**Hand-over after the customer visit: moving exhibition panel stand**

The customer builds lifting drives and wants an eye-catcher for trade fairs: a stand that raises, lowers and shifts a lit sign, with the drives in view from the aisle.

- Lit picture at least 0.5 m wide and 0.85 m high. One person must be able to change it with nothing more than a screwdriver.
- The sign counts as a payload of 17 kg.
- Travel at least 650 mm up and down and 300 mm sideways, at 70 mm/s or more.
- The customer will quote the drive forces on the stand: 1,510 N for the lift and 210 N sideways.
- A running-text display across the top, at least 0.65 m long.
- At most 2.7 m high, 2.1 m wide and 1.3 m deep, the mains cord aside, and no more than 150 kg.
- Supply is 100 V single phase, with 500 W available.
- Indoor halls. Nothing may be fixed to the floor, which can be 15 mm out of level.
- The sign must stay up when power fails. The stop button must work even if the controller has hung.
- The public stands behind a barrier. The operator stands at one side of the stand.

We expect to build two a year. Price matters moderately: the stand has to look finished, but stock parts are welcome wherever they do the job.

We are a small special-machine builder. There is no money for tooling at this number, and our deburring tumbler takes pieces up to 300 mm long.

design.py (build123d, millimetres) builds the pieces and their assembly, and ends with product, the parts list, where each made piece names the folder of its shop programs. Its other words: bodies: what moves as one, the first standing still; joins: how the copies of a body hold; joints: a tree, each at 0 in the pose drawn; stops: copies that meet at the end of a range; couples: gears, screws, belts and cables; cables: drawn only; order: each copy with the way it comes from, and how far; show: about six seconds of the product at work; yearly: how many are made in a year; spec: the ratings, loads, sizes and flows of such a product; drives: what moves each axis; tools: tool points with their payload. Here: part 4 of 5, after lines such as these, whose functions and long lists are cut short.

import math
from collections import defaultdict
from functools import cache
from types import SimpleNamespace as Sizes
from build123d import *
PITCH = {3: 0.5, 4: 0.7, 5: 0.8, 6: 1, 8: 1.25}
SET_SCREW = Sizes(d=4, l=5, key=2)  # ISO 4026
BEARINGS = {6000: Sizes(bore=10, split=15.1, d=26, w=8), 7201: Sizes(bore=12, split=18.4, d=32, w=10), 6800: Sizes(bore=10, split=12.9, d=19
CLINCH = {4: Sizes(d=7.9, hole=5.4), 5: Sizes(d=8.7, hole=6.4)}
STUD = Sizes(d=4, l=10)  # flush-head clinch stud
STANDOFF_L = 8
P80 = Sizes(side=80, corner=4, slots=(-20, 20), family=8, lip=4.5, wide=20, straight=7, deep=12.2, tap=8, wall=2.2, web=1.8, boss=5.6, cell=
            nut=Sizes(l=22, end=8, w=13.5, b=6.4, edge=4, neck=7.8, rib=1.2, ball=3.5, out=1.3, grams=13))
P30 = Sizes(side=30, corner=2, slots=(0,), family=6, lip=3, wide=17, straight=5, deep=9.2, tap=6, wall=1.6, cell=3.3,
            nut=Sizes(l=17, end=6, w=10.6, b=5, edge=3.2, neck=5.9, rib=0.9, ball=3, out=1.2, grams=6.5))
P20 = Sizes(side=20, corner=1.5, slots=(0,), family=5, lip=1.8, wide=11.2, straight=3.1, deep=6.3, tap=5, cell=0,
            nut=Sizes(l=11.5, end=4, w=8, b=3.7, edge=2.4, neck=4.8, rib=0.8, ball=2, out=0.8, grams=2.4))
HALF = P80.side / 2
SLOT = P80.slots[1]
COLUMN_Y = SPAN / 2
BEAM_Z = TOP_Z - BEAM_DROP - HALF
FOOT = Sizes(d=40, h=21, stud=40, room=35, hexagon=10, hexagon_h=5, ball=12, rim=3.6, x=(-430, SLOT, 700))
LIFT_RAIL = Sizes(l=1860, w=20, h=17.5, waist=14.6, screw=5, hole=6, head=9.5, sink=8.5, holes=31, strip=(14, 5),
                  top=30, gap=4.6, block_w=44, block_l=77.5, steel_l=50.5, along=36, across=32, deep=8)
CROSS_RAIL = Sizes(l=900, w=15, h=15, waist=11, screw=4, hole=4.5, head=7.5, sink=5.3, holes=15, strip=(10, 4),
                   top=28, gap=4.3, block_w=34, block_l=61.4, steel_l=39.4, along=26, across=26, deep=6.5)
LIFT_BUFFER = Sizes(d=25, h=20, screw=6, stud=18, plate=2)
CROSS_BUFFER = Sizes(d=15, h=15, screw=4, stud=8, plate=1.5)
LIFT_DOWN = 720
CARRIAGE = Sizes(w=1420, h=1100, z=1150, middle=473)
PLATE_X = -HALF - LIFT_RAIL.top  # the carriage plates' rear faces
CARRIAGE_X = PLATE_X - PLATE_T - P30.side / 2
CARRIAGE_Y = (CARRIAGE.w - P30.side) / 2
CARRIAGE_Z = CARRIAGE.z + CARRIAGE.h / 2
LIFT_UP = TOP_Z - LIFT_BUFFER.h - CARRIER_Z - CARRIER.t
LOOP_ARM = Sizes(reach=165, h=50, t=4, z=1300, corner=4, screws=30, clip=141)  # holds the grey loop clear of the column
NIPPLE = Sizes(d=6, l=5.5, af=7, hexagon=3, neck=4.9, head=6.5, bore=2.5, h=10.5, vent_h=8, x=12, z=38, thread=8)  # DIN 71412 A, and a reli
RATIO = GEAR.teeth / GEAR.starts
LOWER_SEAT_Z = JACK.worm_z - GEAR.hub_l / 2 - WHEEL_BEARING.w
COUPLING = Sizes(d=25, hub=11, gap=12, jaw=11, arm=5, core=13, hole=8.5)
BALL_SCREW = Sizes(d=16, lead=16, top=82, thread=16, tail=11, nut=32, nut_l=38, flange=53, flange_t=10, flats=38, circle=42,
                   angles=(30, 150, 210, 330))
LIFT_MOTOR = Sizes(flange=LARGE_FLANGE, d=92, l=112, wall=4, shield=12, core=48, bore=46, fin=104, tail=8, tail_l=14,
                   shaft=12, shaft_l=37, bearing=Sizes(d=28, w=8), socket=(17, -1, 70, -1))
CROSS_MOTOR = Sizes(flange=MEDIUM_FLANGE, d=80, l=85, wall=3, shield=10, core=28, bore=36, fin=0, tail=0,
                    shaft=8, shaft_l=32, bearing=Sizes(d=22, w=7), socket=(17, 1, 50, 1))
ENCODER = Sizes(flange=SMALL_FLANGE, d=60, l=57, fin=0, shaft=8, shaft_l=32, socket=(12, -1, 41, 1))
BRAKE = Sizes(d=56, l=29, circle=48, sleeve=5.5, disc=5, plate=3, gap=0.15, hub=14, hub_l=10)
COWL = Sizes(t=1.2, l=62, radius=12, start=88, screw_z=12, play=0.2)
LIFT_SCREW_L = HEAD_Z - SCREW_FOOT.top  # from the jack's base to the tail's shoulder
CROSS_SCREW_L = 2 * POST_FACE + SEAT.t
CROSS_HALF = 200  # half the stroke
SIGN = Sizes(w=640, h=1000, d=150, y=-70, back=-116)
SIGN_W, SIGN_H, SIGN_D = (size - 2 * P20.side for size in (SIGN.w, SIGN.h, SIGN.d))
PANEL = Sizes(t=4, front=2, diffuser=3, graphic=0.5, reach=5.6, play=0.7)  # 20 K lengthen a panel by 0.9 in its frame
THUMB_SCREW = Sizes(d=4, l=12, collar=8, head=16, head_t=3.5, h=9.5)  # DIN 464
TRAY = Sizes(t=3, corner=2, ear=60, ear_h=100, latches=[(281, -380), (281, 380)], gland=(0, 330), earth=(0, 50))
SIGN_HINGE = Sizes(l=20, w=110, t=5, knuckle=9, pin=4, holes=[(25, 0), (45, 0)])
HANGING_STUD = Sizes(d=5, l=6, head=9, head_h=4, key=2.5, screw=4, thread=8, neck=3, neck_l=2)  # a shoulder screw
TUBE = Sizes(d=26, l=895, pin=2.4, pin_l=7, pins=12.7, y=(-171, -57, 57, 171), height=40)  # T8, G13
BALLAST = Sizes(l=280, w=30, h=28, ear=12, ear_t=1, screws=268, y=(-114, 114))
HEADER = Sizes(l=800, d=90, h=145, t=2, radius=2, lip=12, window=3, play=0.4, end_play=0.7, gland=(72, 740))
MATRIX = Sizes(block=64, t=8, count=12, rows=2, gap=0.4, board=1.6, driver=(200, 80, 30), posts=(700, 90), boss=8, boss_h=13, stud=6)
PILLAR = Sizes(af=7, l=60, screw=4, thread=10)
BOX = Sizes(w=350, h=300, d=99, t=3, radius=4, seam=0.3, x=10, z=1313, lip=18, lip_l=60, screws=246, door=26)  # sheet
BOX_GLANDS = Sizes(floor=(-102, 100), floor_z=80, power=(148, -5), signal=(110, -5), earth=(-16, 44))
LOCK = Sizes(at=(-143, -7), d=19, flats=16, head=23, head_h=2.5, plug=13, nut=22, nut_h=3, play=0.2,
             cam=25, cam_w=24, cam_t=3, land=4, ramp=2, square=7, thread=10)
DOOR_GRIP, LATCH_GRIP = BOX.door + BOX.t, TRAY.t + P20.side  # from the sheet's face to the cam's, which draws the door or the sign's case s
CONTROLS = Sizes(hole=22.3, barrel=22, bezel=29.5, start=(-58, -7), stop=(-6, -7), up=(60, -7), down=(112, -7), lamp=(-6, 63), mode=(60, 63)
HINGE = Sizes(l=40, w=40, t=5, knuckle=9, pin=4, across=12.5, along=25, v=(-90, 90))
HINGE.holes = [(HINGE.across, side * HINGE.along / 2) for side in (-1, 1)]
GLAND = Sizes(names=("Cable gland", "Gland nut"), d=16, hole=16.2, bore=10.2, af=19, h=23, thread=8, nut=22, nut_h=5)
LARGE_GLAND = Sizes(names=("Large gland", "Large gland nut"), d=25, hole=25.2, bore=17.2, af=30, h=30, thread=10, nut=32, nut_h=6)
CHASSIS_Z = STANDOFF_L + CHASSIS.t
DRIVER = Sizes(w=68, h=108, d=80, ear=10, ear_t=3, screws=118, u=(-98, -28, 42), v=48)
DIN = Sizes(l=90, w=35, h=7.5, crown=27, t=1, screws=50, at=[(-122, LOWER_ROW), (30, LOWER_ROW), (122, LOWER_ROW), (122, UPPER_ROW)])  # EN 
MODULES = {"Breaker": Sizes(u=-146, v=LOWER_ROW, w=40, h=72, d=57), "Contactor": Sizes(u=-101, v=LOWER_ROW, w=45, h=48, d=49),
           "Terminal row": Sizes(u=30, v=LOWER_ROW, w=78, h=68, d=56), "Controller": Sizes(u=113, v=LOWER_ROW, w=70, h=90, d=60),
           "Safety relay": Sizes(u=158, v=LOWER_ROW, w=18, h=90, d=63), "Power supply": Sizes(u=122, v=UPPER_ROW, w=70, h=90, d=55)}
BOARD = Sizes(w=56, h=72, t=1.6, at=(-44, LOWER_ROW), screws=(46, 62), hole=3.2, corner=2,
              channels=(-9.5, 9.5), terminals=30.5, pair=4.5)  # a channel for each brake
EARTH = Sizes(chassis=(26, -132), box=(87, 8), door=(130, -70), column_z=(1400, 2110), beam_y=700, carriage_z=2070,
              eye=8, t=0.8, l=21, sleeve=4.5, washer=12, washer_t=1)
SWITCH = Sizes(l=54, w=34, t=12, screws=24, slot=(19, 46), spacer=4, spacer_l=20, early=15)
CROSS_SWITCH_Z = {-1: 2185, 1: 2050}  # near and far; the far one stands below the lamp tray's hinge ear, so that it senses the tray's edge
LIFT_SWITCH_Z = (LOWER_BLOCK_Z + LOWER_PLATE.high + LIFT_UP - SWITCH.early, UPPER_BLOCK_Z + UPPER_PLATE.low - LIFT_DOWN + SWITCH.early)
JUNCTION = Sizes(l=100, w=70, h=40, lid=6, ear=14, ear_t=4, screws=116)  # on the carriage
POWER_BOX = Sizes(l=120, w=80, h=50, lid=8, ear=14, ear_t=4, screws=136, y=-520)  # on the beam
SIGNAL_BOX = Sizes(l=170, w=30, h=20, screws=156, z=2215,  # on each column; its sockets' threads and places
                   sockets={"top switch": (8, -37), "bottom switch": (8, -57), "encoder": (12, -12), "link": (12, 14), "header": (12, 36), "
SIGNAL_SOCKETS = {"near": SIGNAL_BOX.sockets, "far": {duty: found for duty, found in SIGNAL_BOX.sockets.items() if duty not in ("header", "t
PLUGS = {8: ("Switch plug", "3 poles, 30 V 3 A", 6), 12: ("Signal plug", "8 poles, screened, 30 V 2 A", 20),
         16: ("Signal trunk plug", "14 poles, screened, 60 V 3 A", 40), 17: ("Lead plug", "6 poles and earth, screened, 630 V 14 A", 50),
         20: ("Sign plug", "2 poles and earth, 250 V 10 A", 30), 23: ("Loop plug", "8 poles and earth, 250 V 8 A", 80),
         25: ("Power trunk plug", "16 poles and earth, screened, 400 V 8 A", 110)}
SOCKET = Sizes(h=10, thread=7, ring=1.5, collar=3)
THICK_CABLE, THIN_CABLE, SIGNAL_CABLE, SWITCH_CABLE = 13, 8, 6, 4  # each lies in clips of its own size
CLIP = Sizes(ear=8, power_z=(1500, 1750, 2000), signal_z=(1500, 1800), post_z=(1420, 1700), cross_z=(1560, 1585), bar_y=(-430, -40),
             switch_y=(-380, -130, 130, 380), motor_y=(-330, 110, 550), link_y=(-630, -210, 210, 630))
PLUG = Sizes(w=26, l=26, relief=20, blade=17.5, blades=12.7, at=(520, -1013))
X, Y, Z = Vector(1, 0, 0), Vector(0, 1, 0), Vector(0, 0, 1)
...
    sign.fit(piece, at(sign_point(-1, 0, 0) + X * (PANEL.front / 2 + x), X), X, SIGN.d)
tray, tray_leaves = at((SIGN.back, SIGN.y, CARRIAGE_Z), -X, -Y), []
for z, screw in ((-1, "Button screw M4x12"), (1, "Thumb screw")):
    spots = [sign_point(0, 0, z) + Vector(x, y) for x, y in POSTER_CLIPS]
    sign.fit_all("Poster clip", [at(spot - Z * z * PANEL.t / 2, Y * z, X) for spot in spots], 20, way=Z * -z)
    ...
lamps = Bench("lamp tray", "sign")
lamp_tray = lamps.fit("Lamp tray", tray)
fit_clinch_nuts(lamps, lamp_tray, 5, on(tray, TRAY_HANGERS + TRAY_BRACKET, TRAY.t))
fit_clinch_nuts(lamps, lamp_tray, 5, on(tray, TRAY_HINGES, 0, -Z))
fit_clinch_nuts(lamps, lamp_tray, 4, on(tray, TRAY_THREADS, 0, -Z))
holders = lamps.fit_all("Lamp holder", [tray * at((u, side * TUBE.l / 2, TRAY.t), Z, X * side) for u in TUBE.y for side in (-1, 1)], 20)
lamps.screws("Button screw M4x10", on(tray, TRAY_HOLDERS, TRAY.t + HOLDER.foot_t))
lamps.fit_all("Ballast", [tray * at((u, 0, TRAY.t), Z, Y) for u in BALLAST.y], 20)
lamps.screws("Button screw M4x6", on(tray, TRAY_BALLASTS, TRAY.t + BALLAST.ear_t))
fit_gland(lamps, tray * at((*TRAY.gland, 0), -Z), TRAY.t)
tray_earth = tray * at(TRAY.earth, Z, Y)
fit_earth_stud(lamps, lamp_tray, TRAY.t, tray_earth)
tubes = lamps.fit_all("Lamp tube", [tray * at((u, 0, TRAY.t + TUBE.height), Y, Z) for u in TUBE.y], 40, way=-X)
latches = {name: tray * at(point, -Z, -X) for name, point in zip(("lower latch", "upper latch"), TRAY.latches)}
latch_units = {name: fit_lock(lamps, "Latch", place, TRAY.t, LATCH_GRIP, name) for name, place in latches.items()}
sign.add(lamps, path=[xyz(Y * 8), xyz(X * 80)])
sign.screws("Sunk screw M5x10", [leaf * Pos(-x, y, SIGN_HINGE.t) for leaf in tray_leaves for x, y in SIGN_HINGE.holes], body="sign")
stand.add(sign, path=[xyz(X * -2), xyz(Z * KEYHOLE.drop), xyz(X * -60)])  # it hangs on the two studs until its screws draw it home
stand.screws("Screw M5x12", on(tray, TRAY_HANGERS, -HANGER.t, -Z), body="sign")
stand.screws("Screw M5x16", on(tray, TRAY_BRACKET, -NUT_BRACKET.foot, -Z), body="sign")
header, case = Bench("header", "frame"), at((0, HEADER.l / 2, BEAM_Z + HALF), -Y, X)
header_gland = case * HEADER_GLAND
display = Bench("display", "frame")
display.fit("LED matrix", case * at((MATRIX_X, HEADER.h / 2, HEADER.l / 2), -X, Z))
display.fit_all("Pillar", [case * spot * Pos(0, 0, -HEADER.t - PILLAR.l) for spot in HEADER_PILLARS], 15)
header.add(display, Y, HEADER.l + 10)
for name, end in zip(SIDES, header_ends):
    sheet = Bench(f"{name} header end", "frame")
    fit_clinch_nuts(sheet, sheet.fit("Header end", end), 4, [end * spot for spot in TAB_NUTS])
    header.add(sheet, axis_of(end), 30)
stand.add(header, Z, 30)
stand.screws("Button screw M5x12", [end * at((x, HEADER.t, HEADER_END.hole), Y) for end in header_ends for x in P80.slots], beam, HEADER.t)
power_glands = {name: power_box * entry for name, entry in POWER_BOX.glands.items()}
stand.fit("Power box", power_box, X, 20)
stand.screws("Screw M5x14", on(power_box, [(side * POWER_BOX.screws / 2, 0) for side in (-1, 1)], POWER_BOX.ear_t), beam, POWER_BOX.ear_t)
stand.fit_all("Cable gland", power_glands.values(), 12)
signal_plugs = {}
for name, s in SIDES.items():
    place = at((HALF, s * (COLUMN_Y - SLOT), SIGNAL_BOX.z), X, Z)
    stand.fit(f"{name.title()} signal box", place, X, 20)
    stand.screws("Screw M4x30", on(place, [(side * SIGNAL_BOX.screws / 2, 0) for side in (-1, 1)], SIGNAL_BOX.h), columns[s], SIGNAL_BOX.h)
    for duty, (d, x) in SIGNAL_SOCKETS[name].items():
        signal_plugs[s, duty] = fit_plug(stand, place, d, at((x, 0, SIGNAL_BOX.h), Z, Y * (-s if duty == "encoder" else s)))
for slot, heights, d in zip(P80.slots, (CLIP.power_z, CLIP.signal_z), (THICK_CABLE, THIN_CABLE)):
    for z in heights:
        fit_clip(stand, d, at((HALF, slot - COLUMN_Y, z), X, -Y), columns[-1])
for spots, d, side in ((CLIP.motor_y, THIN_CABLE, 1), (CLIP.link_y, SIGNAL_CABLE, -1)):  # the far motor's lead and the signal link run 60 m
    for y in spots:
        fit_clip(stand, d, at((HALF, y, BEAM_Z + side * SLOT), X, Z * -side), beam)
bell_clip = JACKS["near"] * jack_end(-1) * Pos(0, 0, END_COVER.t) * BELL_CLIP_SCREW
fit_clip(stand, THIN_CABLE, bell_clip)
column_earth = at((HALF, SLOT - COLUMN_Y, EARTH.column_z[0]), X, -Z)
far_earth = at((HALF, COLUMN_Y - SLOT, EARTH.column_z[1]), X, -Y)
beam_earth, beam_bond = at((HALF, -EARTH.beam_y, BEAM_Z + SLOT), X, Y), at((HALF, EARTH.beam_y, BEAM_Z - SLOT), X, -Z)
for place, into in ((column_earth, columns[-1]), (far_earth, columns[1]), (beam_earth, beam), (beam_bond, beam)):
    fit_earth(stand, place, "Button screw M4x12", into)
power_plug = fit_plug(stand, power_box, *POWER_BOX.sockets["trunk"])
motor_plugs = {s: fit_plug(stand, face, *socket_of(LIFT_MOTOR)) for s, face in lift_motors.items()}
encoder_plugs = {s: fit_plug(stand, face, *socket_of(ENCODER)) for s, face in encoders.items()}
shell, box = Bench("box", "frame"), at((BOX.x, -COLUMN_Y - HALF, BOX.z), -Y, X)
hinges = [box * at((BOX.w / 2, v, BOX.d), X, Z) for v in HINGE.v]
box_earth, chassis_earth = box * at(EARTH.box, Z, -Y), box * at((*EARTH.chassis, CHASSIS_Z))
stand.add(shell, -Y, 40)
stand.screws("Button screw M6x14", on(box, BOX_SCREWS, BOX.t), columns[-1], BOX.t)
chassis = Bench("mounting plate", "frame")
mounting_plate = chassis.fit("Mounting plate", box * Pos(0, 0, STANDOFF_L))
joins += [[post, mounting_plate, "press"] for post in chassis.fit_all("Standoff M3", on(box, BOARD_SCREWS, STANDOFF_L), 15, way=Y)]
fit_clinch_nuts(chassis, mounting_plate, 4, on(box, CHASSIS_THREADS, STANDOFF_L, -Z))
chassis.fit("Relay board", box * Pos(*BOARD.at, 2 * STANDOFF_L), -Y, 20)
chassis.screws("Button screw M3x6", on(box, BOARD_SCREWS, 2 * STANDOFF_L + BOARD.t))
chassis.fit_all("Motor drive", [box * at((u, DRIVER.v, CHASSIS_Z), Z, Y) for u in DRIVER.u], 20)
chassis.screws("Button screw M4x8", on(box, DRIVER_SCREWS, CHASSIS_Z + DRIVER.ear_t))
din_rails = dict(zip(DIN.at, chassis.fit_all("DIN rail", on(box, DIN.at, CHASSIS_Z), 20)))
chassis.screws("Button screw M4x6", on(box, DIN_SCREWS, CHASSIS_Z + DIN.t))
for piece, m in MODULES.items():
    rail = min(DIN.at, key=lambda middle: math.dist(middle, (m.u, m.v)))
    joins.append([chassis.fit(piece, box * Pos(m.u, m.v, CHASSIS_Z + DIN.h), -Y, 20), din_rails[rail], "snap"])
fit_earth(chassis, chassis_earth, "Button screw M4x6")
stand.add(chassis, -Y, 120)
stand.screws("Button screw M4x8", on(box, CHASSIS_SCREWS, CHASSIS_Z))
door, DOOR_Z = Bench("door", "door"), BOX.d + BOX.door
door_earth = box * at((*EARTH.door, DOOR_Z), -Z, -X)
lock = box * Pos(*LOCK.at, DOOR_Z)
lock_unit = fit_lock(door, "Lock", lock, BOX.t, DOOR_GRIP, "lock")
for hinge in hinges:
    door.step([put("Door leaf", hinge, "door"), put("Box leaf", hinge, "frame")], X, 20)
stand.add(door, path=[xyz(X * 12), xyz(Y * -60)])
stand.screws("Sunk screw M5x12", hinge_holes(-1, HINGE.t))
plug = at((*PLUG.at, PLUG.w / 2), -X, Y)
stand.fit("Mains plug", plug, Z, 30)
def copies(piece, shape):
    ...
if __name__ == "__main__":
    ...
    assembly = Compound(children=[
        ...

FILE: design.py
        *copies("Bearing 6000 inner ring", make_inner_ring(BEARINGS[6000])),  # Bearing 6000 inner ring
        *copies("Bearing 6000 outer ring", make_outer_ring(BEARINGS[6000])),  # Bearing 6000 outer ring
        *copies("Bearing 7201 inner ring", make_inner_ring(BEARINGS[7201])),  # Bearing 7201 inner ring
        *copies("Bearing 7201 outer ring", make_outer_ring(BEARINGS[7201])),  # Bearing 7201 outer ring
        *copies("Bearing 6800 inner ring", make_inner_ring(BEARINGS[6800])),  # Bearing 6800 inner ring
        *copies("Bearing 6800 outer ring", make_outer_ring(BEARINGS[6800])),  # Bearing 6800 outer ring
        *copies("Black screw M4x8", make_button_screw(4, 8)),  # Black screw M4x8
        *copies("Black screw M6x12", make_button_screw(6, 12)),  # Black screw M6x12
        *copies("Button screw M3x6", make_button_screw(3, 6)),  # Button screw M3x6
        *copies("Button screw M4x6", make_button_screw(4, 6)),  # Button screw M4x6
        *copies("Button screw M4x8", make_button_screw(4, 8)),  # Button screw M4x8
        *copies("Button screw M4x10", make_button_screw(4, 10)),  # Button screw M4x10
        *copies("Button screw M4x12", make_button_screw(4, 12)),  # Button screw M4x12
        *copies("Button screw M5x10", make_button_screw(5, 10)),  # Button screw M5x10
        *copies("Button screw M5x12", make_button_screw(5, 12)),  # Button screw M5x12
        *copies("Button screw M5x14", make_button_screw(5, 14)),  # Button screw M5x14
        *copies("Button screw M6x14", make_button_screw(6, 14)),  # Button screw M6x14
        *copies("Button screw M6x20", make_button_screw(6, 20)),  # Button screw M6x20
        *copies("Button screw M6x45", make_button_screw(6, 45)),  # Button screw M6x45
        *copies("Screw M3x35", make_cap_screw(3, 35)),  # Screw M3x35
        *copies("Screw M4x10", make_cap_screw(4, 10)),  # Screw M4x10
        *copies("Screw M4x14", make_cap_screw(4, 14)),  # Screw M4x14
        *copies("Screw M4x16", make_cap_screw(4, 16)),  # Screw M4x16
        *copies("Screw M4x18", make_cap_screw(4, 18)),  # Screw M4x18
        *copies("Screw M4x20", make_cap_screw(4, 20)),  # Screw M4x20
        *copies("Screw M4x25", make_cap_screw(4, 25)),  # Screw M4x25
        *copies("Screw M4x30", make_cap_screw(4, 30)),  # Screw M4x30
        *copies("Screw M5x12", make_cap_screw(5, 12)),  # Screw M5x12
        *copies("Screw M5x14", make_cap_screw(5, 14)),  # Screw M5x14
        *copies("Screw M5x16", make_cap_screw(5, 16)),  # Screw M5x16
        *copies("Screw M5x20", make_cap_screw(5, 20)),  # Screw M5x20
        *copies("Screw M6x16", make_cap_screw(6, 16)),  # Screw M6x16
        *copies("Screw M6x20", make_cap_screw(6, 20)),  # Screw M6x20
        *copies("Screw M6x25", make_cap_screw(6, 25)),  # Screw M6x25
        *copies("Screw M6x30", make_cap_screw(6, 30)),  # Screw M6x30
        *copies("Screw M6x45", make_cap_screw(6, 45)),  # Screw M6x45
        *copies("Screw M8x16", make_cap_screw(8, 16)),  # Screw M8x16
        *copies("Screw M8x25", make_cap_screw(8, 25)),  # Screw M8x25
        *copies("Screw M8x30", make_cap_screw(8, 30)),  # Screw M8x30
        *copies("Screw M8x40", make_cap_screw(8, 40)),  # Screw M8x40
        *copies("Sunk screw M5x10", make_sunk_screw(5, 10)),  # Sunk screw M5x10
        *copies("Sunk screw M5x12", make_sunk_screw(5, 12)),  # Sunk screw M5x12
        *copies("Slot nut 5 M5", make_slot_nut(P20, 5)),  # Slot nut 5 M5
        *copies("Slot nut 6 M4", make_slot_nut(P30, 4)),  # Slot nut 6 M4
        *copies("Slot nut 6 M5", make_slot_nut(P30, 5)),  # Slot nut 6 M5
        *copies("Slot nut 8 M4", make_slot_nut(P80, 4)),  # Slot nut 8 M4
        *copies("Slot nut 8 M5", make_slot_nut(P80, 5)),  # Slot nut 8 M5
        *copies("Slot nut 8 M6", make_slot_nut(P80, 6)),  # Slot nut 8 M6
        *copies("Slot nut 8 M8", make_slot_nut(P80, 8)),  # Slot nut 8 M8
    ])


# ======== The product
def made(folder, material, finish):
    return {"folder": folder, "material": material, "finish": finish}


def bought(name, material, finish, grams, *threads, **more):
    return {"bought": name, "material": material, "finish": finish, "grams": round(grams, 1), **({"threads": list(threads)} if threads else {}), **more}


def thread(male, d, start, end, pitch=None):
    return {"male": male, "d": d, "pitch": pitch or PITCH[d], "from": xyz(start), "to": xyz(end)}


def block_threads(rail):
    return [thread(False, rail.screw, (x, y, rail.top), (x, y, rail.top - rail.deep)) for x, y in grid(rail.along, rail.across)]


def buffer_thread(b):
    return thread(True, b.screw, (0, 0, 0), (0, 0, -b.stud))


def thread_in(place, male, d, deep, pitch=None):
    """A thread down a place's z axis."""
    return thread(male, d, place.position, (place * Pos(0, 0, -deep)).position, pitch)


def socket_thread(d, foot):
    return thread_in(foot * Pos(0, 0, SOCKET.h), True, d, SOCKET.h, 1)


def box_threads(j):
    return [socket_thread(*found) for found in j.sockets.values()] + [thread_in(entry, False, GLAND.d, GLAND.thread + 2, 1.5) for entry in j.glands.values()]


def lock_threads(grip):
    """The barrel's, and the plug's."""
    return thread_in(Pos(), True, LOCK.d, grip - LOCK.play, 1), thread_in(at((0, 0, LOCK.play - LOCK.cam_t - grip), -Z), False, 4, LOCK.thread)


def fastener(piece):
    """The entry of a screw, slot nut or bearing ring, from its name."""
    *kind, size = piece.split()
    if kind[0] == "Bearing":
        name, grams = BEARING_NAMES[int(kind[1])]
        return bought(name, "bearing steel", "bright steel", grams * (0.25 if kind[2] == "inner" else 0.75))
    if kind[0] == "Slot":
        nut = {8: P80, 6: P30, 5: P20}[int(kind[2])].nut
        return bought(f"T-slot nut for profile, slot {kind[2]}, {size}, drop-in with ball, steel", "mild steel", "zinc steel", nut.grams,
                      thread(False, int(size[1:]), (0, 0, nut.rib), (0, 0, -nut.b)))
    standard = {"Screw": "ISO4762", "Sunk": "ISO10642"}.get(kind[0], "ISO7380")
    return {"bought": f"{standard} {size}", "finish": "blackened steel" if kind[0] == "Black" else "zinc steel"}


PROFILE, PLATE, SHEET = "aluminium 6063-T6", "aluminium 6061-T6", "aluminium 5052-H32"
SILVER, BLACK, ORANGE, YELLOW = "anodised aluminium", "black paint", "#e0451c paint", "#f2c21a paint"
WHITE, OPAL = "#ececec paint", "#fff6dc plastic"
LIFT_GUIDE = f"profile rail and carriage 20, standard, {LIFT_RAIL.l} long, 17.8 kN"
CROSS_GUIDE = f"profile rail and carriage 15, standard, {CROSS_RAIL.l} long, 11.4 kN"
LIFT_BALL_SCREW = f"ball screw and nut 16 x 16, thread {LIFT_SCREW_L + LOWER_SEAT_Z:.0f} long, 7.1 kN"
CROSS_BALL_SCREW = f"ball screw and nut 16 x 16, thread {CROSS_SCREW_L + LOWER_SEAT_Z:.0f} long, 7.1 kN"
BEARING_NAMES = {6000: ("ball bearing 6000-2RS C3, 10 x 26 x 8", 19), 6800: ("ball bearing 6800-2RS, 10 x 19 x 5", 5.6),
                 7201: ("angular contact ball bearing 7201 B-2RS, 12 x 32 x 10, 40 degrees, 7.4 kN, 3.5 kN static", 37)}
LIFT_MOTOR_NAME = "three-phase induction motor 200 V 90 W, 4 poles, 90 mm flange, keyed shaft 12 x 37, with a rear shaft and a steel brake face"
CROSS_MOTOR_NAME = "three-phase induction motor 200 V 25 W, 4 poles, 80 mm flange, keyed shaft 8 x 32"
BRAKE_NAME = "spring-applied brake 1 N m, 24 V, bore 8, 56 x 29"
ENCODER_NAME = "incremental shaft encoder 24 V, 600 pulses, 70 mm flange, keyed shaft 8 x 32"
FOOT_NAME = "levelling foot M8 x 40, base 40, 200 kg"
HINGE_NAME = "cabinet hinge 40 x 40 x 5, zinc die-cast, four M5 at 25 x 25, opens 180 degrees, 1000 N"
SIGN_HINGE_NAME = "strap hinge 20 x 110 x 5, steel, four M5, 500 N"
LOCK_NAME = f"quarter-turn cam lock 19 x {DOOR_GRIP} with a wing grip that a key locks"
LATCH_NAME = f"quarter-turn cam lock 19 x {LATCH_GRIP} with a slotted head and a detent"
JOURNAL_THREAD = thread(True, 12, (0, 0, BALL_SCREW.top), (0, 0, BALL_SCREW.top - BALL_SCREW.thread), 1)
CONTROL_THREAD = thread(True, CONTROLS.barrel, (0, 0, 0), (0, 0, -16), 1.5)
MOTOR_THREADS = ([thread(False, 4, (side * LIFT_MOTOR.fin / 2, 0, COWL.start + COWL.screw_z),
                         (side * (LIFT_MOTOR.fin / 2 - 9), 0, COWL.start + COWL.screw_z)) for side in (-1, 1)]
                 + [thread(False, 3, *[Vector(0, BRAKE.circle / 2, LIFT_MOTOR.l - deep).rotate(Axis.Z, 120 * k) for deep in (0, 8)]) for k in range(3)])

pieces = {
    **{name: made(name.lower().replace(" ", "_"), material, finish) for material, finish, names in (
        (PROFILE, SILVER, ("Front tie", "Rear tie", "Toe", "Runner", "Column", "Top beam", "Carriage bar", "Carriage post", "Middle post",
                           "Hanger", "Sign bar", "Sign post", "Sign strut")),
        (PLATE, SILVER, ("Lower plate", "Upper plate", "Striker", "Cross striker", "Nut carrier", "Nut bracket", "Screw support", "Jack cover", "Poster clip")),
        (PLATE, BLACK, ("Head plate", "Near screw foot", "Far screw foot", "Jack seat", "Encoder bell")),
        (PLATE, ORANGE, ("Jack housing", "End cover", "Large bell", "Motor bell")),
        (PLATE, YELLOW, ("Stop block",)),
        (SHEET, "aluminium", ("Cable plate", "Loop arm", "Header case", "Header end", "Switch spacer")),
        (SHEET, "#dcc8a0 paint", ("Near screw cover", "Far screw cover")),
        (SHEET, BLACK, ("Brake cowl",)),
        (SHEET, WHITE, ("Lamp tray", "Box body", "Box door")),
        ("mild steel S235", YELLOW, ("Stop band",)),
        ("galvanised steel DX51D", "zinc steel", ("Mounting plate",)),
        ("mild steel S235", "zinc steel", ("Lift nut strip", "Cross nut strip")),
        ("acrylic", "clear", ("Front sheet",)),
        ("PET", "#f0a878 plastic", ("Graphic sheet",)),
        ("acrylic", OPAL, ("Diffuser", "Side panel", "End panel")),
        ("acrylic", "#4a2024 plastic", ("Header window",)),
        ("FR4", "green", ("Relay board",))) for name in names},
    "Gusset": bought("extruded angle bracket 80 x 80 for slotted profile, slot 8, four M8", "aluminium", SILVER, 219),
    "End cap": bought("end cap for slotted profile 80 x 80", "PA6-GF30", "black plastic", 30),
    "Foot stud": bought(FOOT_NAME, "mild steel", "zinc steel", 25.3, thread(True, 8, (0, 0, FOOT.stud), (0, 0, 0))),
    "Foot base": bought(FOOT_NAME, "PA6-GF30", "black plastic", 6.7),
    "Carriage cube": bought("two-way corner cube for slotted profile 30 x 30", "aluminium", "black paint", 56),
    "Sign cube": bought("three-way corner cube for slotted profile 20 x 20", "aluminium", "black paint", 12),
    **{f"{word} glazing strip": bought(f"clip-on edge strip for 2 mm panels in slot 5, cut to {opening - 2 * PANEL.play}", "PP", "grey plastic",
                                       0.018 * opening, flexible=True) for word, opening in (("Short", SIGN_W), ("Long", SIGN_H))},
    "Lift buffer": bought("rubber buffer 25 x 20 M6, one stud 18 mm", "rubber", "black rubber", 28, buffer_thread(LIFT_BUFFER)),
    "Cross buffer": bought("rubber buffer 15 x 15 M4, one stud 8 mm", "rubber", "black rubber", 7, buffer_thread(CROSS_BUFFER)),
    "Lift rail": bought(LIFT_GUIDE, "bearing steel", "ground steel", 2.21 * LIFT_RAIL.l),
    "Lift block": bought(LIFT_GUIDE, "bearing steel", "ground steel", 300, *block_threads(LIFT_RAIL)),
    "Cross rail": bought(CROSS_GUIDE, "bearing steel", "ground steel", 1.45 * CROSS_RAIL.l),
    "Cross block": bought(CROSS_GUIDE, "bearing steel", "ground steel", 180, *block_threads(CROSS_RAIL)),
    "Lift screw": bought(LIFT_BALL_SCREW, "bearing steel", "bright steel", 1.5 * LIFT_SCREW_L + 70, JOURNAL_THREAD),
    "Lift nut": bought(LIFT_BALL_SCREW, "bearing steel", "grey steel", 228),
    "Cross screw": bought(CROSS_BALL_SCREW, "bearing steel", "bright steel", 1.5 * CROSS_SCREW_L + 70, JOURNAL_THREAD),
    "Cross nut": bought(CROSS_BALL_SCREW, "bearing steel", "grey steel", 228),
    "Worm": bought("worm shaft of a stock set, 25 centres, 5:1, 4 starts, case-hardened to 58 HRC, flanks and journals ground, keyed ends",
                   "case-hardening steel 16MnCr5", "ground steel", 117),
    "Worm wheel": bought("throated worm wheel of a stock set, 25 centres, 5:1, 20 teeth, bore 12 with keyway", "phosphor bronze", "bronze", 110),
    "Grease": bought("synthetic EP grease for worm gears, NLGI 1", "grease", "#c9a24a plastic", 5),
    "Grease nipple": bought("grease nipple M6, DIN 71412 A, straight", "zinc steel", "zinc steel", 3.1, thread_in(Pos(), True, NIPPLE.d, NIPPLE.l)),
    "Relief vent": bought("grease relief fitting M6, opens at 0.1 bar", "zinc steel", "zinc steel", 2.8, thread_in(Pos(), True, NIPPLE.d, NIPPLE.l)),
    "Shim": bought("shim ring 22 x 32 x 0.5, steel, DIN 988", "steel", "bright steel", 1.7),
    "Wheel key": bought("parallel key DIN6885 A 4 x 4 x 16, steel C45", "steel C45", "bright steel", 1.9),
    "Brake key": bought("parallel key DIN6885 A 2 x 2 x 8, steel C45", "steel C45", "bright steel", 0.2),
    "Lip seal": bought("rotary shaft seal 10 x 22 x 7, type A, nbr", "rubber NBR", "black rubber", 4),
    **{f"Coupling hub {bore}": bought(f"hub of a jaw coupling 25 x 34, bore {bore} with keyway", "aluminium", "aluminium", grams,
                                      thread(False, SET_SCREW.d, (0, COUPLING.d / 2, COUPLING.hub / 2), (0, bore / 2, COUPLING.hub / 2)))
       for bore, grams in ((8, 16), (12, 14))},
    "Coupling spider": bought("spider of a jaw coupling 25 x 34, 92 Shore A, 5 N m", "TPU", "yellow plastic", 2.7),
    "Coupling key 2": bought("parallel key DIN6885 A 2 x 2 x 10, steel C45", "steel C45", "bright steel", 0.3),
    "Coupling key 4": bought("parallel key DIN6885 A 4 x 4 x 10, steel C45", "steel C45", "bright steel", 1.15),
    **{piece: bought(f"keyed angled circular plug M{d} x 1, {rating}", "PA6", "black plastic", grams, thread_in(Pos(), False, d, SOCKET.thread, 1))
       for d, (piece, rating, grams) in PLUGS.items()},
    "Shaft cap": bought("protective shaft cap 10 x 55", "PVC", "black plastic", 6),
    "Lift motor case": bought(LIFT_MOTOR_NAME, "aluminium", "black paint", 750, socket_thread(*socket_of(LIFT_MOTOR)), *MOTOR_THREADS),
    "Lift motor stator": bought(LIFT_MOTOR_NAME, "electrical steel and copper", "copper", 1500),
    "Lift motor rotor": bought(LIFT_MOTOR_NAME, "steel", "bright steel", 700),
    "Lift motor bearing": bought(LIFT_MOTOR_NAME, "bearing steel", "bright steel", 19),
    "Cross motor case": bought(CROSS_MOTOR_NAME, "aluminium", "aluminium", 340, socket_thread(*socket_of(CROSS_MOTOR))),
    "Cross motor stator": bought(CROSS_MOTOR_NAME, "electrical steel and copper", "copper", 720),
    "Cross motor rotor": bought(CROSS_MOTOR_NAME, "steel", "bright steel", 320),
    "Cross motor bearing": bought(CROSS_MOTOR_NAME, "bearing steel", "bright steel", 19),
    "Cross motor hood": bought(CROSS_MOTOR_NAME, "aluminium", "black paint", 150),
    "Brake body": bought(BRAKE_NAME, "mild steel S235", "zinc steel", 254),
    "Brake plate": bought(BRAKE_NAME, "mild steel S235", "grey steel", 51),
    "Brake disc": bought(BRAKE_NAME, "steel hub, aluminium disc with linings", "black plastic", 25),
    "Encoder case": bought(ENCODER_NAME, "aluminium", "black paint", 280, socket_thread(*socket_of(ENCODER))),
    "Encoder shaft": bought(ENCODER_NAME, "stainless steel", "bright steel", 50),
    "Limit switch": bought("inductive proximity switch 24 V, flat, flush, 8 mm on all metals (factor 1), normally closed", "PBT", "black plastic", 40),
    "Junction box": bought("junction box 100 x 70 x 40 with terminals, four sockets and an M16 entry", "ABS", "grey plastic", 170, *box_threads(JUNCTION)),
    "Power box": bought("junction box 120 x 80 x 50 with terminals, a socket and four M16 entries", "ABS", "grey plastic", 230, *box_threads(POWER_BOX)),
    **{f"{side.title()} signal box": bought(f"sensor junction box 24 V, screened, with {len(found)} sockets", "PBT", "black plastic", 110 + 5 * len(found),
                                            *[socket_thread(d, at((x, 0, SIGNAL_BOX.h))) for d, x in found.values()])
       for side, found in SIGNAL_SOCKETS.items()},
    **{f"Cable clip {d}": bought(f"nylon P-clip {d} mm, {clip_for(d).w} wide, {clip_for(d).screw[:2]}, black", "PA6", "black plastic", grams, flexible=True)
       for d, grams in ((SWITCH_CABLE, 0.6), (SIGNAL_CABLE, 0.7), (THIN_CABLE, 0.8), (THICK_CABLE, 1.4))},
    "Cable gland": bought("dome cable gland M16 x 1.5 for cables of 5 to 10 mm", "PA6", "black plastic", 6, thread_in(Pos(), True, GLAND.d, GLAND.thread, 1.5)),
    "Gland nut": bought("gland lock nut M16 x 1.5, nylon", "PA6", "black plastic", 1.3, thread_in(Pos(), False, GLAND.d, -GLAND.nut_h, 1.5)),
    "Large gland": bought("dome cable gland M25 x 1.5 for cables of 9 to 17 mm", "PA6", "black plastic", 16,
                          thread_in(Pos(), True, LARGE_GLAND.d, LARGE_GLAND.thread, 1.5)),
    "Large gland nut": bought("gland lock nut M25 x 1.5, nylon", "PA6", "black plastic", 2.7, thread_in(Pos(), False, LARGE_GLAND.d, -LARGE_GLAND.nut_h, 1.5)),
    "Earth tag": bought("earth lug M4 for 2.5 mm2, crimped", "copper", "tinned copper", 0.9),
    "Earth washer": bought("serrated earthing washer M4, 12 across", "spring steel", "zinc steel", 0.8),
    "Lamp tube": bought("fluorescent lamp T8 30 W, G13, 895 long", "glass", "white", 130),
    "Lamp holder": bought("lamp holder G13, 250 V 2 A", "PC", "white plastic", 12),
    "Ballast": bought("electronic ballast 100 V, 2 x 30 W", "steel", "white paint", 280),
    "LED matrix": bought("LED message display module 24 V 30 W, 96 x 16 dots", "FR4", "black plastic", 1100),
    "Motor drive": bought("inverter drive 100 V in, three-phase 200 V 0.1 kW out, 68 x 128 x 80, with braking resistor and relay output", "ABS",
                          "dark grey plastic", 500),
    "DIN rail": bought(f"DIN rail 35 x 7.5, EN 60715, {DIN.l} long", "steel", "zinc steel", 32),
    "Breaker": bought("earth-leakage circuit breaker, 2 poles, 100 V 10 A 30 mA", "PA6", "light grey plastic", 200),
    "Contactor": bought("mini contactor, 3 poles and an NC mirror contact, 9 A, coil 24 V DC", "PA6", "dark grey plastic", 170),
    "Power supply": bought("DIN rail power supply 100 V in, 24 V 4 A 96 W out", "PC", "blue plastic", 300),
    "Controller": bought("programmable controller 24 V, 24 inputs with two encoder counters, 16 outputs", "ABS", "light grey plastic", 280),
    "Safety relay": bought("emergency stop safety relay 24 V, two channels, monitored reset, 2 NO of 6 A and a signal output", "PA6", "yellow plastic", 110),
    "Terminal row": bought("row of 12 two-level DIN rail terminal blocks 1.5 mm2, 4 earth blocks and 2 end clamps", "PA6", "grey plastic", 190),
    "Start button": bought("push button 22 mm with short contact block, 2 NO, 24 V", "PA6", "#1d3a30 plastic", 35, CONTROL_THREAD),
    "Jog button": bought("push button 22 mm with short contact block, 1 NO + 1 NC, 24 V", "PA6", "#e8c86a plastic", 40, CONTROL_THREAD),
    "Stop button": bought("latching emergency stop button 22 mm with short contact block, 2 NC", "PA6", "#c0281e plastic", 55, CONTROL_THREAD),
    "Pilot lamp": bought("pilot lamp 22 mm, LED 24 V, white", "PC", "white plastic", 20, CONTROL_THREAD),
    "Selector": bought("selector switch 22 mm, 3 positions, 2 NO", "PA6", "black plastic", 40, CONTROL_THREAD),
    "Control nut": bought("ring nut M22 x 1.5 for panel controls", "PA6", "black plastic", 2, thread(False, CONTROLS.barrel, (0, 0, 0), (0, 0, 5), 1.5)),
    **{f"{piece} {part}": bought(name, "zinc", "black paint", grams, found)
       for piece, name, grip, masses in (("Lock", LOCK_NAME, DOOR_GRIP, (29, 44)), ("Latch", LATCH_NAME, LATCH_GRIP, (24, 26)))
       for part, grams, found in zip(("barrel", "plug"), masses, lock_threads(grip))},
    "Lock cam": bought("cam 25 long with ramped edges for a quarter-turn lock", "mild steel", "zinc steel", 15),
    "Door gasket": bought("self-adhesive EPDM foam seal, L-section 5 x 9, 3 thick", "foam", "light grey rubber", 15),
    "Lock nut": bought("panel nut M19 x 1", "mild steel", "zinc steel", 3.2, thread(False, LOCK.d, (0, 0, 0), (0, 0, LOCK.nut_h), 1)),
    "Box leaf": bought(HINGE_NAME, "zinc", "chrome", 30),
    "Door leaf": bought(HINGE_NAME, "zinc", "chrome", 23),
    "Tray leaf": bought(SIGN_HINGE_NAME, "mild steel", "zinc steel", 46),
    "Case leaf": bought(SIGN_HINGE_NAME, "mild steel", "zinc steel", 40),
    "Mains plug": bought("mains plug JIS C 8303, two blades and earth pin, 125 V 15 A", "PVC", "black plastic", 40),
    "Set screw": {"bought": f"ISO4026 M{SET_SCREW.d}x{SET_SCREW.l}"},
    "Thumb screw": bought("knurled thumb screw M4 x 12, with collar, head 16 x 9.5", "stainless steel 303", "stainless steel", 8.7,
                          thread_in(Pos(), True, THUMB_SCREW.d, THUMB_SCREW.l)),
    "Hanging stud": bought("shoulder screw 5 x 6, M4, 12.9", "alloy steel 12.9", "blackened steel", 3.4,
                           thread(True, HANGING_STUD.screw, (0, 0, -HANGING_STUD.neck_l), (0, 0, -HANGING_STUD.thread))),
    "Pillar": bought("hexagon standoff M4 x 60, female-female, 7 across flats, brass", "brass", "brass", 20,
                     *[thread_in(end, False, PILLAR.screw, PILLAR.thread) for end in (at((0, 0, 0), -Z), at((0, 0, PILLAR.l)))]),
    "Shaft nut": {"bought": "ISO4035 M12x1"},
    "Nut M8": {"bought": "ISO4032 M8"},
    "Nut M4": {"bought": "ISO4032 M4"},
    "Washer": bought("large or penny washer ISO7093 M6, 18 x 1.6, zinc steel", "mild steel", "zinc steel", 2.8),
    "Earth stud": {"bought": f"STUD M{STUD.d}x{STUD.l}"},
    **{f"Clinch nut M{d}": {"bought": f"CLINCH M{d}"} for d in CLINCH},
    "Standoff M3": {"bought": f"STANDOFF M3x{STANDOFF_L}"},
    "Standoff M4": {"bought": f"STANDOFF M4x{STANDOFF_L}"},
}

pieces |= {piece: fastener(piece) for piece in places if piece not in pieces}

CROSS_RANGE = [-CROSS_HALF - SIGN.y, CROSS_HALF - SIGN.y]
TURN_PER_MM = 360 / BALL_SCREW.lead
SPEED = 1500 / 60 / RATIO * BALL_SCREW.lead  # mm a second at 1,500 rpm, which the inverters set
LIFT_FORCE, CROSS_FORCE, PEAK = 755, 210, 1.5  # N a jack: 90 W and 25 W through a worm stage of 75 % and a ball screw of 90 %
joints = [
    {"name": "lift", "type": "slide", "on": "frame", "moves": "carriage", "at": [PLATE_X, 0, CARRIAGE_Z], "axis": xyz(Z), "range": [-LIFT_DOWN, LIFT_UP]},
    {"name": "cross", "type": "slide", "on": "carriage", "moves": "sign", "at": [CARRIAGE_X, SIGN.y, CARRIAGE_Z], "axis": xyz(Y), "range": CROSS_RANGE},
    {"name": "door", "type": "hinge", "on": "frame", "moves": "door", "at": xyz((hinges[0] * Pos(0, 0, HINGE.t)).position), "axis": xyz(Z),
     "range": [0, 180], "after": {"lock": 90}, "holds_by": "hand"},
    {"name": "lock", "type": "hinge", "on": "door", "moves": "lock", "at": xyz(lock.position), "axis": xyz(-Y), "range": [0, 90], "holds_by": lock_unit},
    {"name": "sign case", "type": "hinge", "on": "sign", "moves": "sign case", "at": xyz((tray_leaves[0] * Pos(0, 0, SIGN_HINGE.t)).position), "axis": xyz(-Z),
     "range": [0, 90], "after": {name: 90 for name in latches}, "holds_by": "hand"},
    *[{"name": name, "type": "hinge", "on": "sign", "moves": name, "at": xyz(place.position), "axis": xyz(X), "range": [0, 90], "holds_by": latch_units[name]}
      for name, place in latches.items()],
]
couples = []  # The motors turn the worms; the couples are written from each slide back to its worms, so that two jacks share the lift
for name, jack in JACKS.items():
    g, slide, base = gearing[name], *(("cross", "carriage") if name == "cross" else ("lift", "frame"))
    joints += [{"name": f"{name} screw", "type": "hinge", "on": base, "moves": f"{name} screw", "at": xyz(jack.position), "axis": xyz(axis_of(jack))},
               {"name": f"{name} worm", "type": "hinge", "on": base, "moves": f"{name} worm", "at": xyz((jack * jack_end(1)).position),
                "axis": xyz(axis_of(jack, X))}]
    couples += [{"follows": f"{name} screw", "drive": slide, "ratio": TURN_PER_MM if name == "cross" else -TURN_PER_MM,
                 "between": [g.screw, g.nut], "unit": True},
                {"follows": f"{name} worm", "drive": f"{name} screw", "ratio": RATIO, "between": [g.worm, g.wheel]}]


def cable(d, finish, bend, *way):
    """A cable along corner points, each rounded to that radius at most. A name on the way is the body that carries the points after it;
    after "free" the cable hangs by itself."""
    corners = []
    for item in way:
        if isinstance(item, str):
            body = item
        else:
            corners.append((body, Vector(item)))
    legs = [end - start for (_, start), (_, end) in zip(corners, corners[1:])]
    turns = [0] + [math.tan(math.radians(a.get_angle(b)) / 2) for a, b in zip(legs, legs[1:])] + [0]
    through = [(*corners[0], legs[0])]
    for k, (body, corner) in enumerate(corners[1:-1], 1):
        cut = turns[k] * min(bend, *[legs[n].length / max(turns[n] + turns[n + 1], 0.01) for n in (k - 1, k)])
        through += [(body, corner - legs[k - 1].normalized() * cut, legs[k - 1]), (body, corner + legs[k].normalized() * cut, legs[k])]
    through.append((*corners[-1], legs[-1]))
    kept = [point for point, after in zip(through, through[1:]) if (after[1] - point[1]).length > 0.5] + through[-1:]
    return {"d": d, "finish": finish, "through": [[body, xyz(point), xyz(way.normalized())] for body, point, way in kept if body != "free"]}


def points_of(place, *points):
    return [(place * Pos(point)).position for point in points]


def out_of(outlet, lead):
    """The first points of a lead that leaves a plug."""
    return points_of(outlet, (0, 0, 0), (0, 0, lead))


def into(outlet, lead):
    return out_of(outlet, lead)[::-1]


def out_of_gland(entry, lead):
    """The first points of a lead that leaves a junction box's terminals."""
    return points_of(entry, (0, 0, -GLAND.thread - 2), (0, 0, GLAND.h), (0, 0, GLAND.h + lead))


def wire(finish, *points, d=3):
    """The cores of one line in the control box."""
    return cable(d, finish, 4 * d, "frame", *points_of(box, *points))


def jumper(finish, start, lane, end, z=None):
    """From a terminal to a lane at that height, along it, and on to another terminal; at z, if it has to pass under others."""
    return wire(finish, start, (start[0], lane, z or start[2]), (end[0], lane, z or end[2]), end)


def terminal(module, side, u, z):
    """A wire entry in a module's upper (1) or lower (-1) face."""
    m = MODULES[module]
    return m.u + u, m.v + side * m.h / 2, z


def front_terminal(module, side, u, z):
    """A wire entry in the step above (1) or below (-1) a module's face, and the point at z that the wire rises to."""
    m = MODULES[module]
    return [(m.u + u, m.v + side * (m.h / 2 - 11), high) for high in (CHASSIS_Z + DIN.h + m.d - 18, z)]


def drive_terminal(k, u, z):
    return DRIVER.u[k] + u, DRIVER.v - DRIVER.h / 2, z


def board_terminal(side, u):
    """A wire entry at the relay board's upper (1) or lower (-1) edge."""
    return BOARD.at[0] + u, BOARD.at[1] + side * BOARD.terminals, BOARD_Z


def in_clip(d):
    """A clipped cable's middle, from the face that holds the clip."""
    return d / 2 + clip_for(d).t


def earth_lead(tag, lead=25):
    """The last points of a wire that runs into an earth tag."""
    return points_of(tag, (TAG_END + lead, 0, TAG_Z), (TAG_END, 0, TAG_Z))


def door_loom(d, start, u, lane, control):
    """From a module's front terminal up beside the hinges, where it twists as the door opens, and along the door to a control."""
    z = start[1][2]
    return cable(d, GREY_LEAD, 4 * d, "frame", *points_of(box, *start, (u, -90, z), (u, lane - 25, z)), "door",
                 *points_of(box, (u - 5, lane, TAB_Z), (control[0], lane, TAB_Z), (control[0], control[1] + CONTROLS.barrel / 2 - 1, TAB_Z)))


BLACK_LEAD, GREY_LEAD, MAINS_WIRE, CONTROL_WIRE, EARTH_WIRE = "black rubber", "#9a9a96 plastic", "black plastic", "blue plastic", "green plastic"
POWER_X, POWER_Y = HALF + in_clip(THICK_CABLE), -SLOT - COLUMN_Y + clip_screw(THICK_CABLE)
SIGNAL_X, SIGNAL_Y = HALF + in_clip(THIN_CABLE), SLOT - COLUMN_Y + clip_screw(THIN_CABLE)
MOTOR_RUN_Z = BEAM_Z + SLOT + clip_screw(THIN_CABLE)
LINK_X, LINK_Z = HALF + in_clip(SIGNAL_CABLE), BEAM_Z - SLOT - clip_screw(SIGNAL_CABLE)
POST_RUN, CROSS_RUN = ((CARRIAGE_X + side * clip_screw(THIN_CABLE), P30.side / 2 - CARRIAGE_Y + in_clip(THIN_CABLE)) for side in (1, -1))
ARM_RUN = (CARRIAGE_X + LOOP_ARM.clip + clip_screw(THIN_CABLE), POST_RUN[1] + LOOP_ARM.t)
BAR_RUN_X, BAR_RUN_Z = CARRIAGE_X + P30.side / 2 + in_clip(THIN_CABLE), CARRIAGE_Z + BAR_Z + clip_screw(THIN_CABLE)
SWITCH_RUN_X, SWITCH_RUN_Z = CARRIAGE_X + P30.side / 2 + in_clip(SWITCH_CABLE), CARRIAGE_Z + BAR_Z - clip_screw(SWITCH_CABLE)
_, BAY_Y, BAY_Z = (bell_clip * Pos(-clip_screw(THIN_CABLE), 0, in_clip(THIN_CABLE))).position
TAG_END, TAG_Z = EARTH.l - EARTH.eye / 2, EARTH.washer_t + EARTH.sleeve / 2
MAINS_U, LOOP_U = BOX_GLANDS.floor
BOARD_Z = 2 * STANDOFF_L + BOARD.t + 4  # the wire entries of the relay board's terminals
TAB_Z = DOOR_Z - CONTROLS.depth + 6  # the tabs of the door's controls
# The ways of the mains cord and the two grey loops, as far as their earth cores run with them
CORD = ["frame", *points_of(plug, (0, 0, PLUG.l + PLUG.relief), (0, 0, PLUG.l + PLUG.relief + 30)), (370, -1080, 4), (275, -1050, 4), (295, -945, 4),
        (420, -840, 4), (385, -830, 90), (250, -815, 135), (125, -840, 270), (43, -860, 545), (-19, -860, 860),
        *points_of(box, *[(MAINS_U, v, BOX_GLANDS.floor_z) for v in (-230, -175, -150, -125)])]
LIFT_LOOP = ["frame", *points_of(box, *front_terminal("Terminal row", -1, 15, BOX_GLANDS.floor_z),
                                 *[(LOOP_U, v, BOX_GLANDS.floor_z) for v in (-105, -150, -175, -200)]),
             (170, -870, 1000), (195, -850, 825), "free", (150, -805, 715), (95, -760, 735), "carriage", (85, -700, 935), (*ARM_RUN, 1090),
             (*ARM_RUN, LOOP_ARM.z + 10), (*ARM_RUN, LOOP_ARM.z + 60), (*POST_RUN, LOOP_ARM.z + 60), (*POST_RUN, LOOP_ARM.z + 100),
             (*POST_RUN, 1710), (*POST_RUN, 1740), *into(carriage_plugs["loop"], 90)]
SIGN_LOOP = ["carriage", *out_of(carriage_plugs["sign"], 30), (-62, -525, BAR_RUN_Z), (BAR_RUN_X, -470, BAR_RUN_Z), (BAR_RUN_X, -10, BAR_RUN_Z),
             (-55, 25, 2215), (-40, 40, 1930), "sign", (-20, -70, 1930), *points_of(tray, *[(*TRAY.gland, z) for z in (-90, -25, 8, 45)])]

# Electrics
# 100 V rail: plug, 1.25 mm2 cord, 10 A earth-leakage breaker; 7 A at most. It feeds the 24 V supply, the two ballasts (1.3 A, by the grey
#   loop and the sign's loop) and, through two poles of the contactor, the three inverter drives.
# 200 V three-phase: each drive gives 0.8 A, 1.2 A at peak. The power trunk (screened, 14 x 0.75 mm2) takes all three to the power box. From there
#   a screened lead runs to each lift motor (drives 1 and 2, 0.65 A each), and the black loop in the bay to the cross motor (drive 3, 0.25 A).
# 24 V rail: 4 A supply; controller 0.3 A, safety relay and contactor 0.3 A, header 1.25 A, brakes 2 x 0.38 A, encoders, switches and lamp 0.3 A.
# Stop button: its two contacts go by a loom of their own to the safety relay's two channels. One output of the relay feeds the contactor's coil;
#   the other feeds the drives' enable inputs and, through the contactor's third pole, the brakes. A stop thus cuts the drives and closes the brakes
#   without the controller. The relay stays off when the button is freed, until Start resets it through the contactor's mirror contact.
#   Its signal output makes the controller drop the cycle, so the axes move only after Start is pressed once more.
# Brakes: each is fed through its own drive's running contact and its own relay on the relay board, in series, so it closes when that drive stops or
#   trips. Each relay has a controller output, and each brake's voltage is read back. Their cores run in the power trunk and the motors' leads.
# Encoders: the controller's two counters, which keep the jacks in step and stop both at 1 mm of difference. They run in screened 24 V cables only:
#   to each column's signal box, along the beam by the link, and down the signal trunk, which also feeds the header.
# Limit switches: the columns' four by the signal boxes, the carriage's two by the grey loop.
# The controller's inputs: 4 encoder channels, 6 switches, start, 2 jog, 2 selector (cycle, jog the lift, jog the slide), the safety relay,
#   3 drive faults and 2 brakes: 21 of 24. Start, jog, selector and lamp reach it by the door's main loom. There is no fan.
# Terminal row: 9 phases, 4 brake cores, 2 mains, 2 switches, 24 V and 0 V take 19 of its 24 levels, and 7 earth wires its 4 earth blocks.
# Earth: the cord's core goes to the terminal row, and from there to the mounting plate, the box, the door and the near column; by the power trunk
#   to the motors, the beam and on to the far column; by the loops to the carriage, the lamp tray and its ballasts.
#   Each tag lies on a serrated washer and bare metal.
# The three hanging loops roll as the axes move; part of each is drawn as fixed to a link, and a line's cores as one wire
cables = [
    cable(THIN_CABLE, BLACK_LEAD, 150, *CORD, *points_of(box, *front_terminal("Breaker", 1, 0, 90)[::-1])),
    cable(THIN_CABLE, GREY_LEAD, 150, *LIFT_LOOP),
    cable(3, EARTH_WIRE, 150, *LIFT_LOOP),
    cable(THIN_CABLE, BLACK_LEAD, 150, "frame", *out_of_gland(power_glands["cross motor"], 45), (-130, BAY_Y + 8, BAY_Z), (-175, BAY_Y, BAY_Z),
          (-205, BAY_Y, BAY_Z), (-252, BAY_Y + 6, BAY_Z), (-251, -730, 2200), (-250, -720, 2110), "free", (-185, -690, 2005),
          "carriage", (-112, -660, 1897), (-30, -660, 1800),
          (100, -635, 1450), (100, -635, 1130), (-95, -655, 1200),  # the slack for the whole lift
          (*CROSS_RUN, CLIP.cross_z[0] - 40), *[(*CROSS_RUN, CLIP.cross_z[1] + past) for past in (10, 25)], *into(cross_plug, 20)),
    cable(THIN_CABLE, GREY_LEAD, 80, *SIGN_LOOP,
          *points_of(tray, (10, 270, 45), (25, 235, 16), (BALLAST.y[1], 200, 16), (BALLAST.y[1], BALLAST.l / 2 - BALLAST.ear, 16))),
    # the power trunk and the lift motors' leads
    cable(THICK_CABLE, GREY_LEAD, 42, "frame",
          *points_of(box, terminal("Terminal row", 1, 28, 50), (78, -20, 52), *[(*BOX_GLANDS.power, z) for z in (52, -30, -95)]),
          (110, POWER_Y, 1420), (POWER_X, POWER_Y, 1460), (POWER_X, POWER_Y, 2075), *into(power_plug, 75)),
    cable(THIN_CABLE, BLACK_LEAD, 40, "frame", *out_of_gland(power_glands["near motor"], 30), (-130, -695, 2325), *into(motor_plugs[-1], 35)),
    cable(THIN_CABLE, BLACK_LEAD, 40, "frame", *out_of_gland(power_glands["far motor"], 25), *[(SIGNAL_X, y, MOTOR_RUN_Z) for y in (-360, 600)],
          (SIGNAL_X, 650, 2335), (-130, 695, 2325), *into(motor_plugs[1], 35)),
    # the signal trunk, the link along the beam, and the header's lead, which lies in the beam's slot
    cable(THIN_CABLE, BLACK_LEAD, 100, "frame",
          *points_of(box, terminal("Controller", 1, -3, 34), (*BOX_GLANDS.signal, 34), (*BOX_GLANDS.signal, -25), (*BOX_GLANDS.signal, -80)),
          (100, -715, 1410), *[(SIGNAL_X, SIGNAL_Y, z) for z in (1455, 1806, 1835)], (120, -740, 1845), (185, -740, 1915), (154, -740, 2070),
          (125, -700, 2230), *into(signal_plugs[-1, "trunk"], 65)),
    cable(SIGNAL_CABLE, GREY_LEAD, 25, "frame", *out_of(signal_plugs[-1, "link"], 18), *[(LINK_X, s * 660, LINK_Z) for s in SIDES.values()],
          *into(signal_plugs[1, "link"], 18)),
    cable(SIGNAL_CABLE, GREY_LEAD, 25, "frame", *out_of(signal_plugs[-1, "header"], 18), (50, -635, BEAM_Z - SLOT),
          *[(HALF - 7, y, BEAM_Z - SLOT) for y in (-585, -430)], (105, -340, BEAM_Z - SLOT),
          *points_of(header_gland, (0, 0, 60), (0, 0, MATRIX_X + MATRIX.board - HEADER.d / 2))),
    # the earths of beam, far column and carriage
    cable(5, EARTH_WIRE, 20, "frame", *out_of_gland(power_glands["earth"], 15), *earth_lead(beam_earth, 20)),
    cable(3, EARTH_WIRE, 12, "frame", earth_lead(beam_bond)[1], *earth_lead(far_earth, COLUMN_Y - SLOT - EARTH.beam_y - TAG_END)),
    cable(5, EARTH_WIRE, 20, "carriage", *out_of_gland(carriage_box * JUNCTION.glands["earth"], 22), (-55, -CARRIAGE.middle, 2000),
          *earth_lead(carriage_earth, 20)),
    # the carriage's switches
    cable(SWITCH_CABLE, BLACK_LEAD, 20, "carriage", (-58, -494, CROSS_SWITCH_Z[-1]), (-45, -494, CROSS_SWITCH_Z[-1]), *into(carriage_plugs["near switch"], 40)),
    cable(SWITCH_CABLE, BLACK_LEAD, 20, "carriage", (-58, 494, CROSS_SWITCH_Z[1]), (-45, 494, CROSS_SWITCH_Z[1]), (-45, 494, SWITCH_RUN_Z),
          *[(SWITCH_RUN_X, y, SWITCH_RUN_Z) for y in (430, -410)], (-64, -473, SWITCH_RUN_Z), (-64, -473, 2140), *into(carriage_plugs["far switch"], 70)),
]
for s in SIDES.values():  # each brake's tail, which joins its motor's socket; each encoder; each column's switches
    cables += [cable(3, BLACK_LEAD, 12, "frame", *points_of(lift_motors[s], (0, -BRAKE.d / 2, 132), (0, -40, 132), (0, -40, LIFT_MOTOR.l))),
               cable(SIGNAL_CABLE, BLACK_LEAD, 25, "frame", *out_of(encoder_plugs[s], 30), (110, s * 792, 2250), *into(signal_plugs[s, "encoder"], 28))]
    for name, z, deep, out, lead in zip(("top switch", "bottom switch"), LIFT_SWITCH_Z, (8, 3), (1990, 1950), (55, 40)):
        lead_y, slot_y = s * (COLUMN_Y - HALF - SWITCH.spacer - SWITCH.t / 2), s * (COLUMN_Y - HALF + deep)
        corner, outlet = into(signal_plugs[s, name], lead)
        cables.append(cable(SWITCH_CABLE, BLACK_LEAD, 20, "frame", (SWITCH.l - SWITCH.slot[1] - SLOT, lead_y, z), (SLOT, lead_y, z), (SLOT, lead_y, z + 30),
                            (SLOT, slot_y, z + 70), (SLOT, slot_y, out), (SLOT, lead_y, out + 35), (corner.X, corner.Y, out + 85), corner, outlet))
for u in BALLAST.y:  # each ballast feeds the four holders beside it
    for side in (-1, 1):
        for tube in sorted(TUBE.y, key=lambda y: abs(y - u))[:2]:
            start = u + math.copysign(8, tube - u)
            cables.append(cable(3, "white plastic", 20, "sign", *points_of(tray, (start, side * (BALLAST.l / 2 - BALLAST.ear), 10), (start, side * 300, 10),
                                                                           (tube, side * 380, 10), (tube, side * TUBE.l / 2, 10))))
cables += [
    cable(4, MAINS_WIRE, 20, "sign", *points_of(tray, (BALLAST.y[1] - BALLAST.w / 2, 100, 16), (BALLAST.y[0] + BALLAST.w / 2, 100, 16))),
    *[cable(3, EARTH_WIRE, 12, "sign", *points_of(tray, (u - math.copysign(BALLAST.w / 2, u), 85, 8), (0, 85, TRAY.t + TAG_Z)),
            earth_lead(tray_earth * Pos(0, 0, TRAY.t))[-1]) for u in BALLAST.y],
    cable(3, EARTH_WIRE, 80, *SIGN_LOOP, *points_of(tray, (0, 240, 45)), *earth_lead(tray_earth * Pos(0, 0, TRAY.t), 30)),
    # mains and motor wires in the control box
    jumper(MAINS_WIRE, terminal("Breaker", -1, 4, 30), -130, terminal("Contactor", -1, -16, 30)),
    jumper(MAINS_WIRE, terminal("Breaker", -1, -8, 48), -138, terminal("Terminal row", -1, -10, 48)),
    jumper(MAINS_WIRE, terminal("Terminal row", 1, 30, 27), -16, terminal("Power supply", -1, -28, 27)),
    *[jumper(MAINS_WIRE, terminal("Contactor", 1, 2 + 8 * k, 44 - 6 * k), -24, drive_terminal(k, -26, 44 - 6 * k)) for k in range(3)],
    *[jumper(MAINS_WIRE, drive_terminal(k, 0, 52), -30 + 5 * k, terminal("Terminal row", 1, 9 * k - 32, 52)) for k in range(3)],
    # the stop circuit: 24 V to the safety relay; on to the contactor's coil, mirror contact and third pole, and to the brakes' feed; the drives' enables
    wire(CONTROL_WIRE, terminal("Power supply", -1, 32, 22), (154, 8, 22), (163, -4, 22), terminal("Safety relay", 1, 5, 22)),
    jumper(CONTROL_WIRE, terminal("Safety relay", -1, 4, 40), -138, terminal("Contactor", -1, 0, 40)),
    jumper(CONTROL_WIRE, terminal("Contactor", 1, 12, BOARD_Z), -30, board_terminal(1, 0), 17),
    *[wire(CONTROL_WIRE, *front_terminal("Safety relay", 1, 4 - 4 * k, 88 - 4 * k), (DRIVER.u[k] - 10, -42, 88 - 4 * k), drive_terminal(k, -10, 78))
      for k in range(3)],
    door_loom(5, front_terminal("Safety relay", -1, 4, 92), 162, 28, CONTROLS.stop),
    door_loom(3, front_terminal("Safety relay", -1, -4, 92), 154, 38, CONTROLS.start),
    # each brake: its drive's running contact, its controller output and feedback, and its coil
    *[lead for k, u in enumerate(BOARD.channels) for lead in (
        jumper(CONTROL_WIRE, drive_terminal(k, 20, 27), -20, board_terminal(1, u)),
        jumper(CONTROL_WIRE, board_terminal(-1, u - BOARD.pair), -142 + 10 * k, terminal("Controller", -1, -10 - 10 * k, 32)),
        jumper(CONTROL_WIRE, board_terminal(-1, u + BOARD.pair), -127 + 5 * k, terminal("Terminal row", -1, -25 - 8 * k, 17), 17))],
    # the controller: its supply, the safety relay's signal, the carriage's switches, the drives, and the door
    wire(CONTROL_WIRE, terminal("Power supply", -1, 6, 24), terminal("Controller", 1, 15, 24)),
    jumper(CONTROL_WIRE, terminal("Safety relay", -1, 0, 52), -136, terminal("Controller", -1, 20, 52)),
    jumper(CONTROL_WIRE, terminal("Controller", -1, -28, 48), -136, terminal("Terminal row", -1, 25, 48)),
    *[wire(CONTROL_WIRE, *front_terminal("Controller", 1, -14 - 8 * k, 78 - 3 * k), (DRIVER.u[k] + 10, -32 + 5 * k, 62), drive_terminal(k, 10, 62))
      for k in range(3)],
    door_loom(5, front_terminal("Controller", -1, 30, 92), 146, 20, CONTROLS.down),
    # the cord's earth core, and the earths of plate, box, door and near column
    cable(3, EARTH_WIRE, 150, *CORD, *points_of(box, *front_terminal("Terminal row", -1, -30, BOX_GLANDS.floor_z)[::-1])),
    cable(3, EARTH_WIRE, 12, "frame", *points_of(box, terminal("Terminal row", -1, 32, 18)), *earth_lead(chassis_earth, 19)),
    cable(3, EARTH_WIRE, 12, "frame", *points_of(box, terminal("Terminal row", 1, 36, 18), (66, -30, 18)), *earth_lead(box_earth * Pos(0, 0, BOX.t), 8)),
    cable(3, EARTH_WIRE, 15, "frame", *points_of(box, *front_terminal("Terminal row", -1, 34, 66), (130, -135, 66), (162, -135, 90)), "door",
          *points_of(box, (150, -110, 112), (85, -100, 116)), *earth_lead(door_earth * Pos(0, 0, BOX.t), 25)),
    cable(5, EARTH_WIRE, 20, "frame", *points_of(box, terminal("Terminal row", 1, 36, 38), (66, -25, 39), (135, -25, 42),
                                                 *[(u, *BOX_GLANDS.earth) for u in (158, 220)]),
          (230, -700, 1280), (100, -700, 1280), *earth_lead(column_earth, 70)),
]
for first, second in ((3, 2), (2, 5), (5, 4), (4, 0)):  # the main loom goes on from control to control, past the stop button
    start, end = (Vector(*BUTTONS[k], TAB_Z - 4) for k in (first, second))
    rim = (end - start).normalized() * (CONTROLS.barrel / 2 - 1)
    cables.append(cable(3, CONTROL_WIRE, 12, "door", *points_of(box, start + rim, end - rim)))
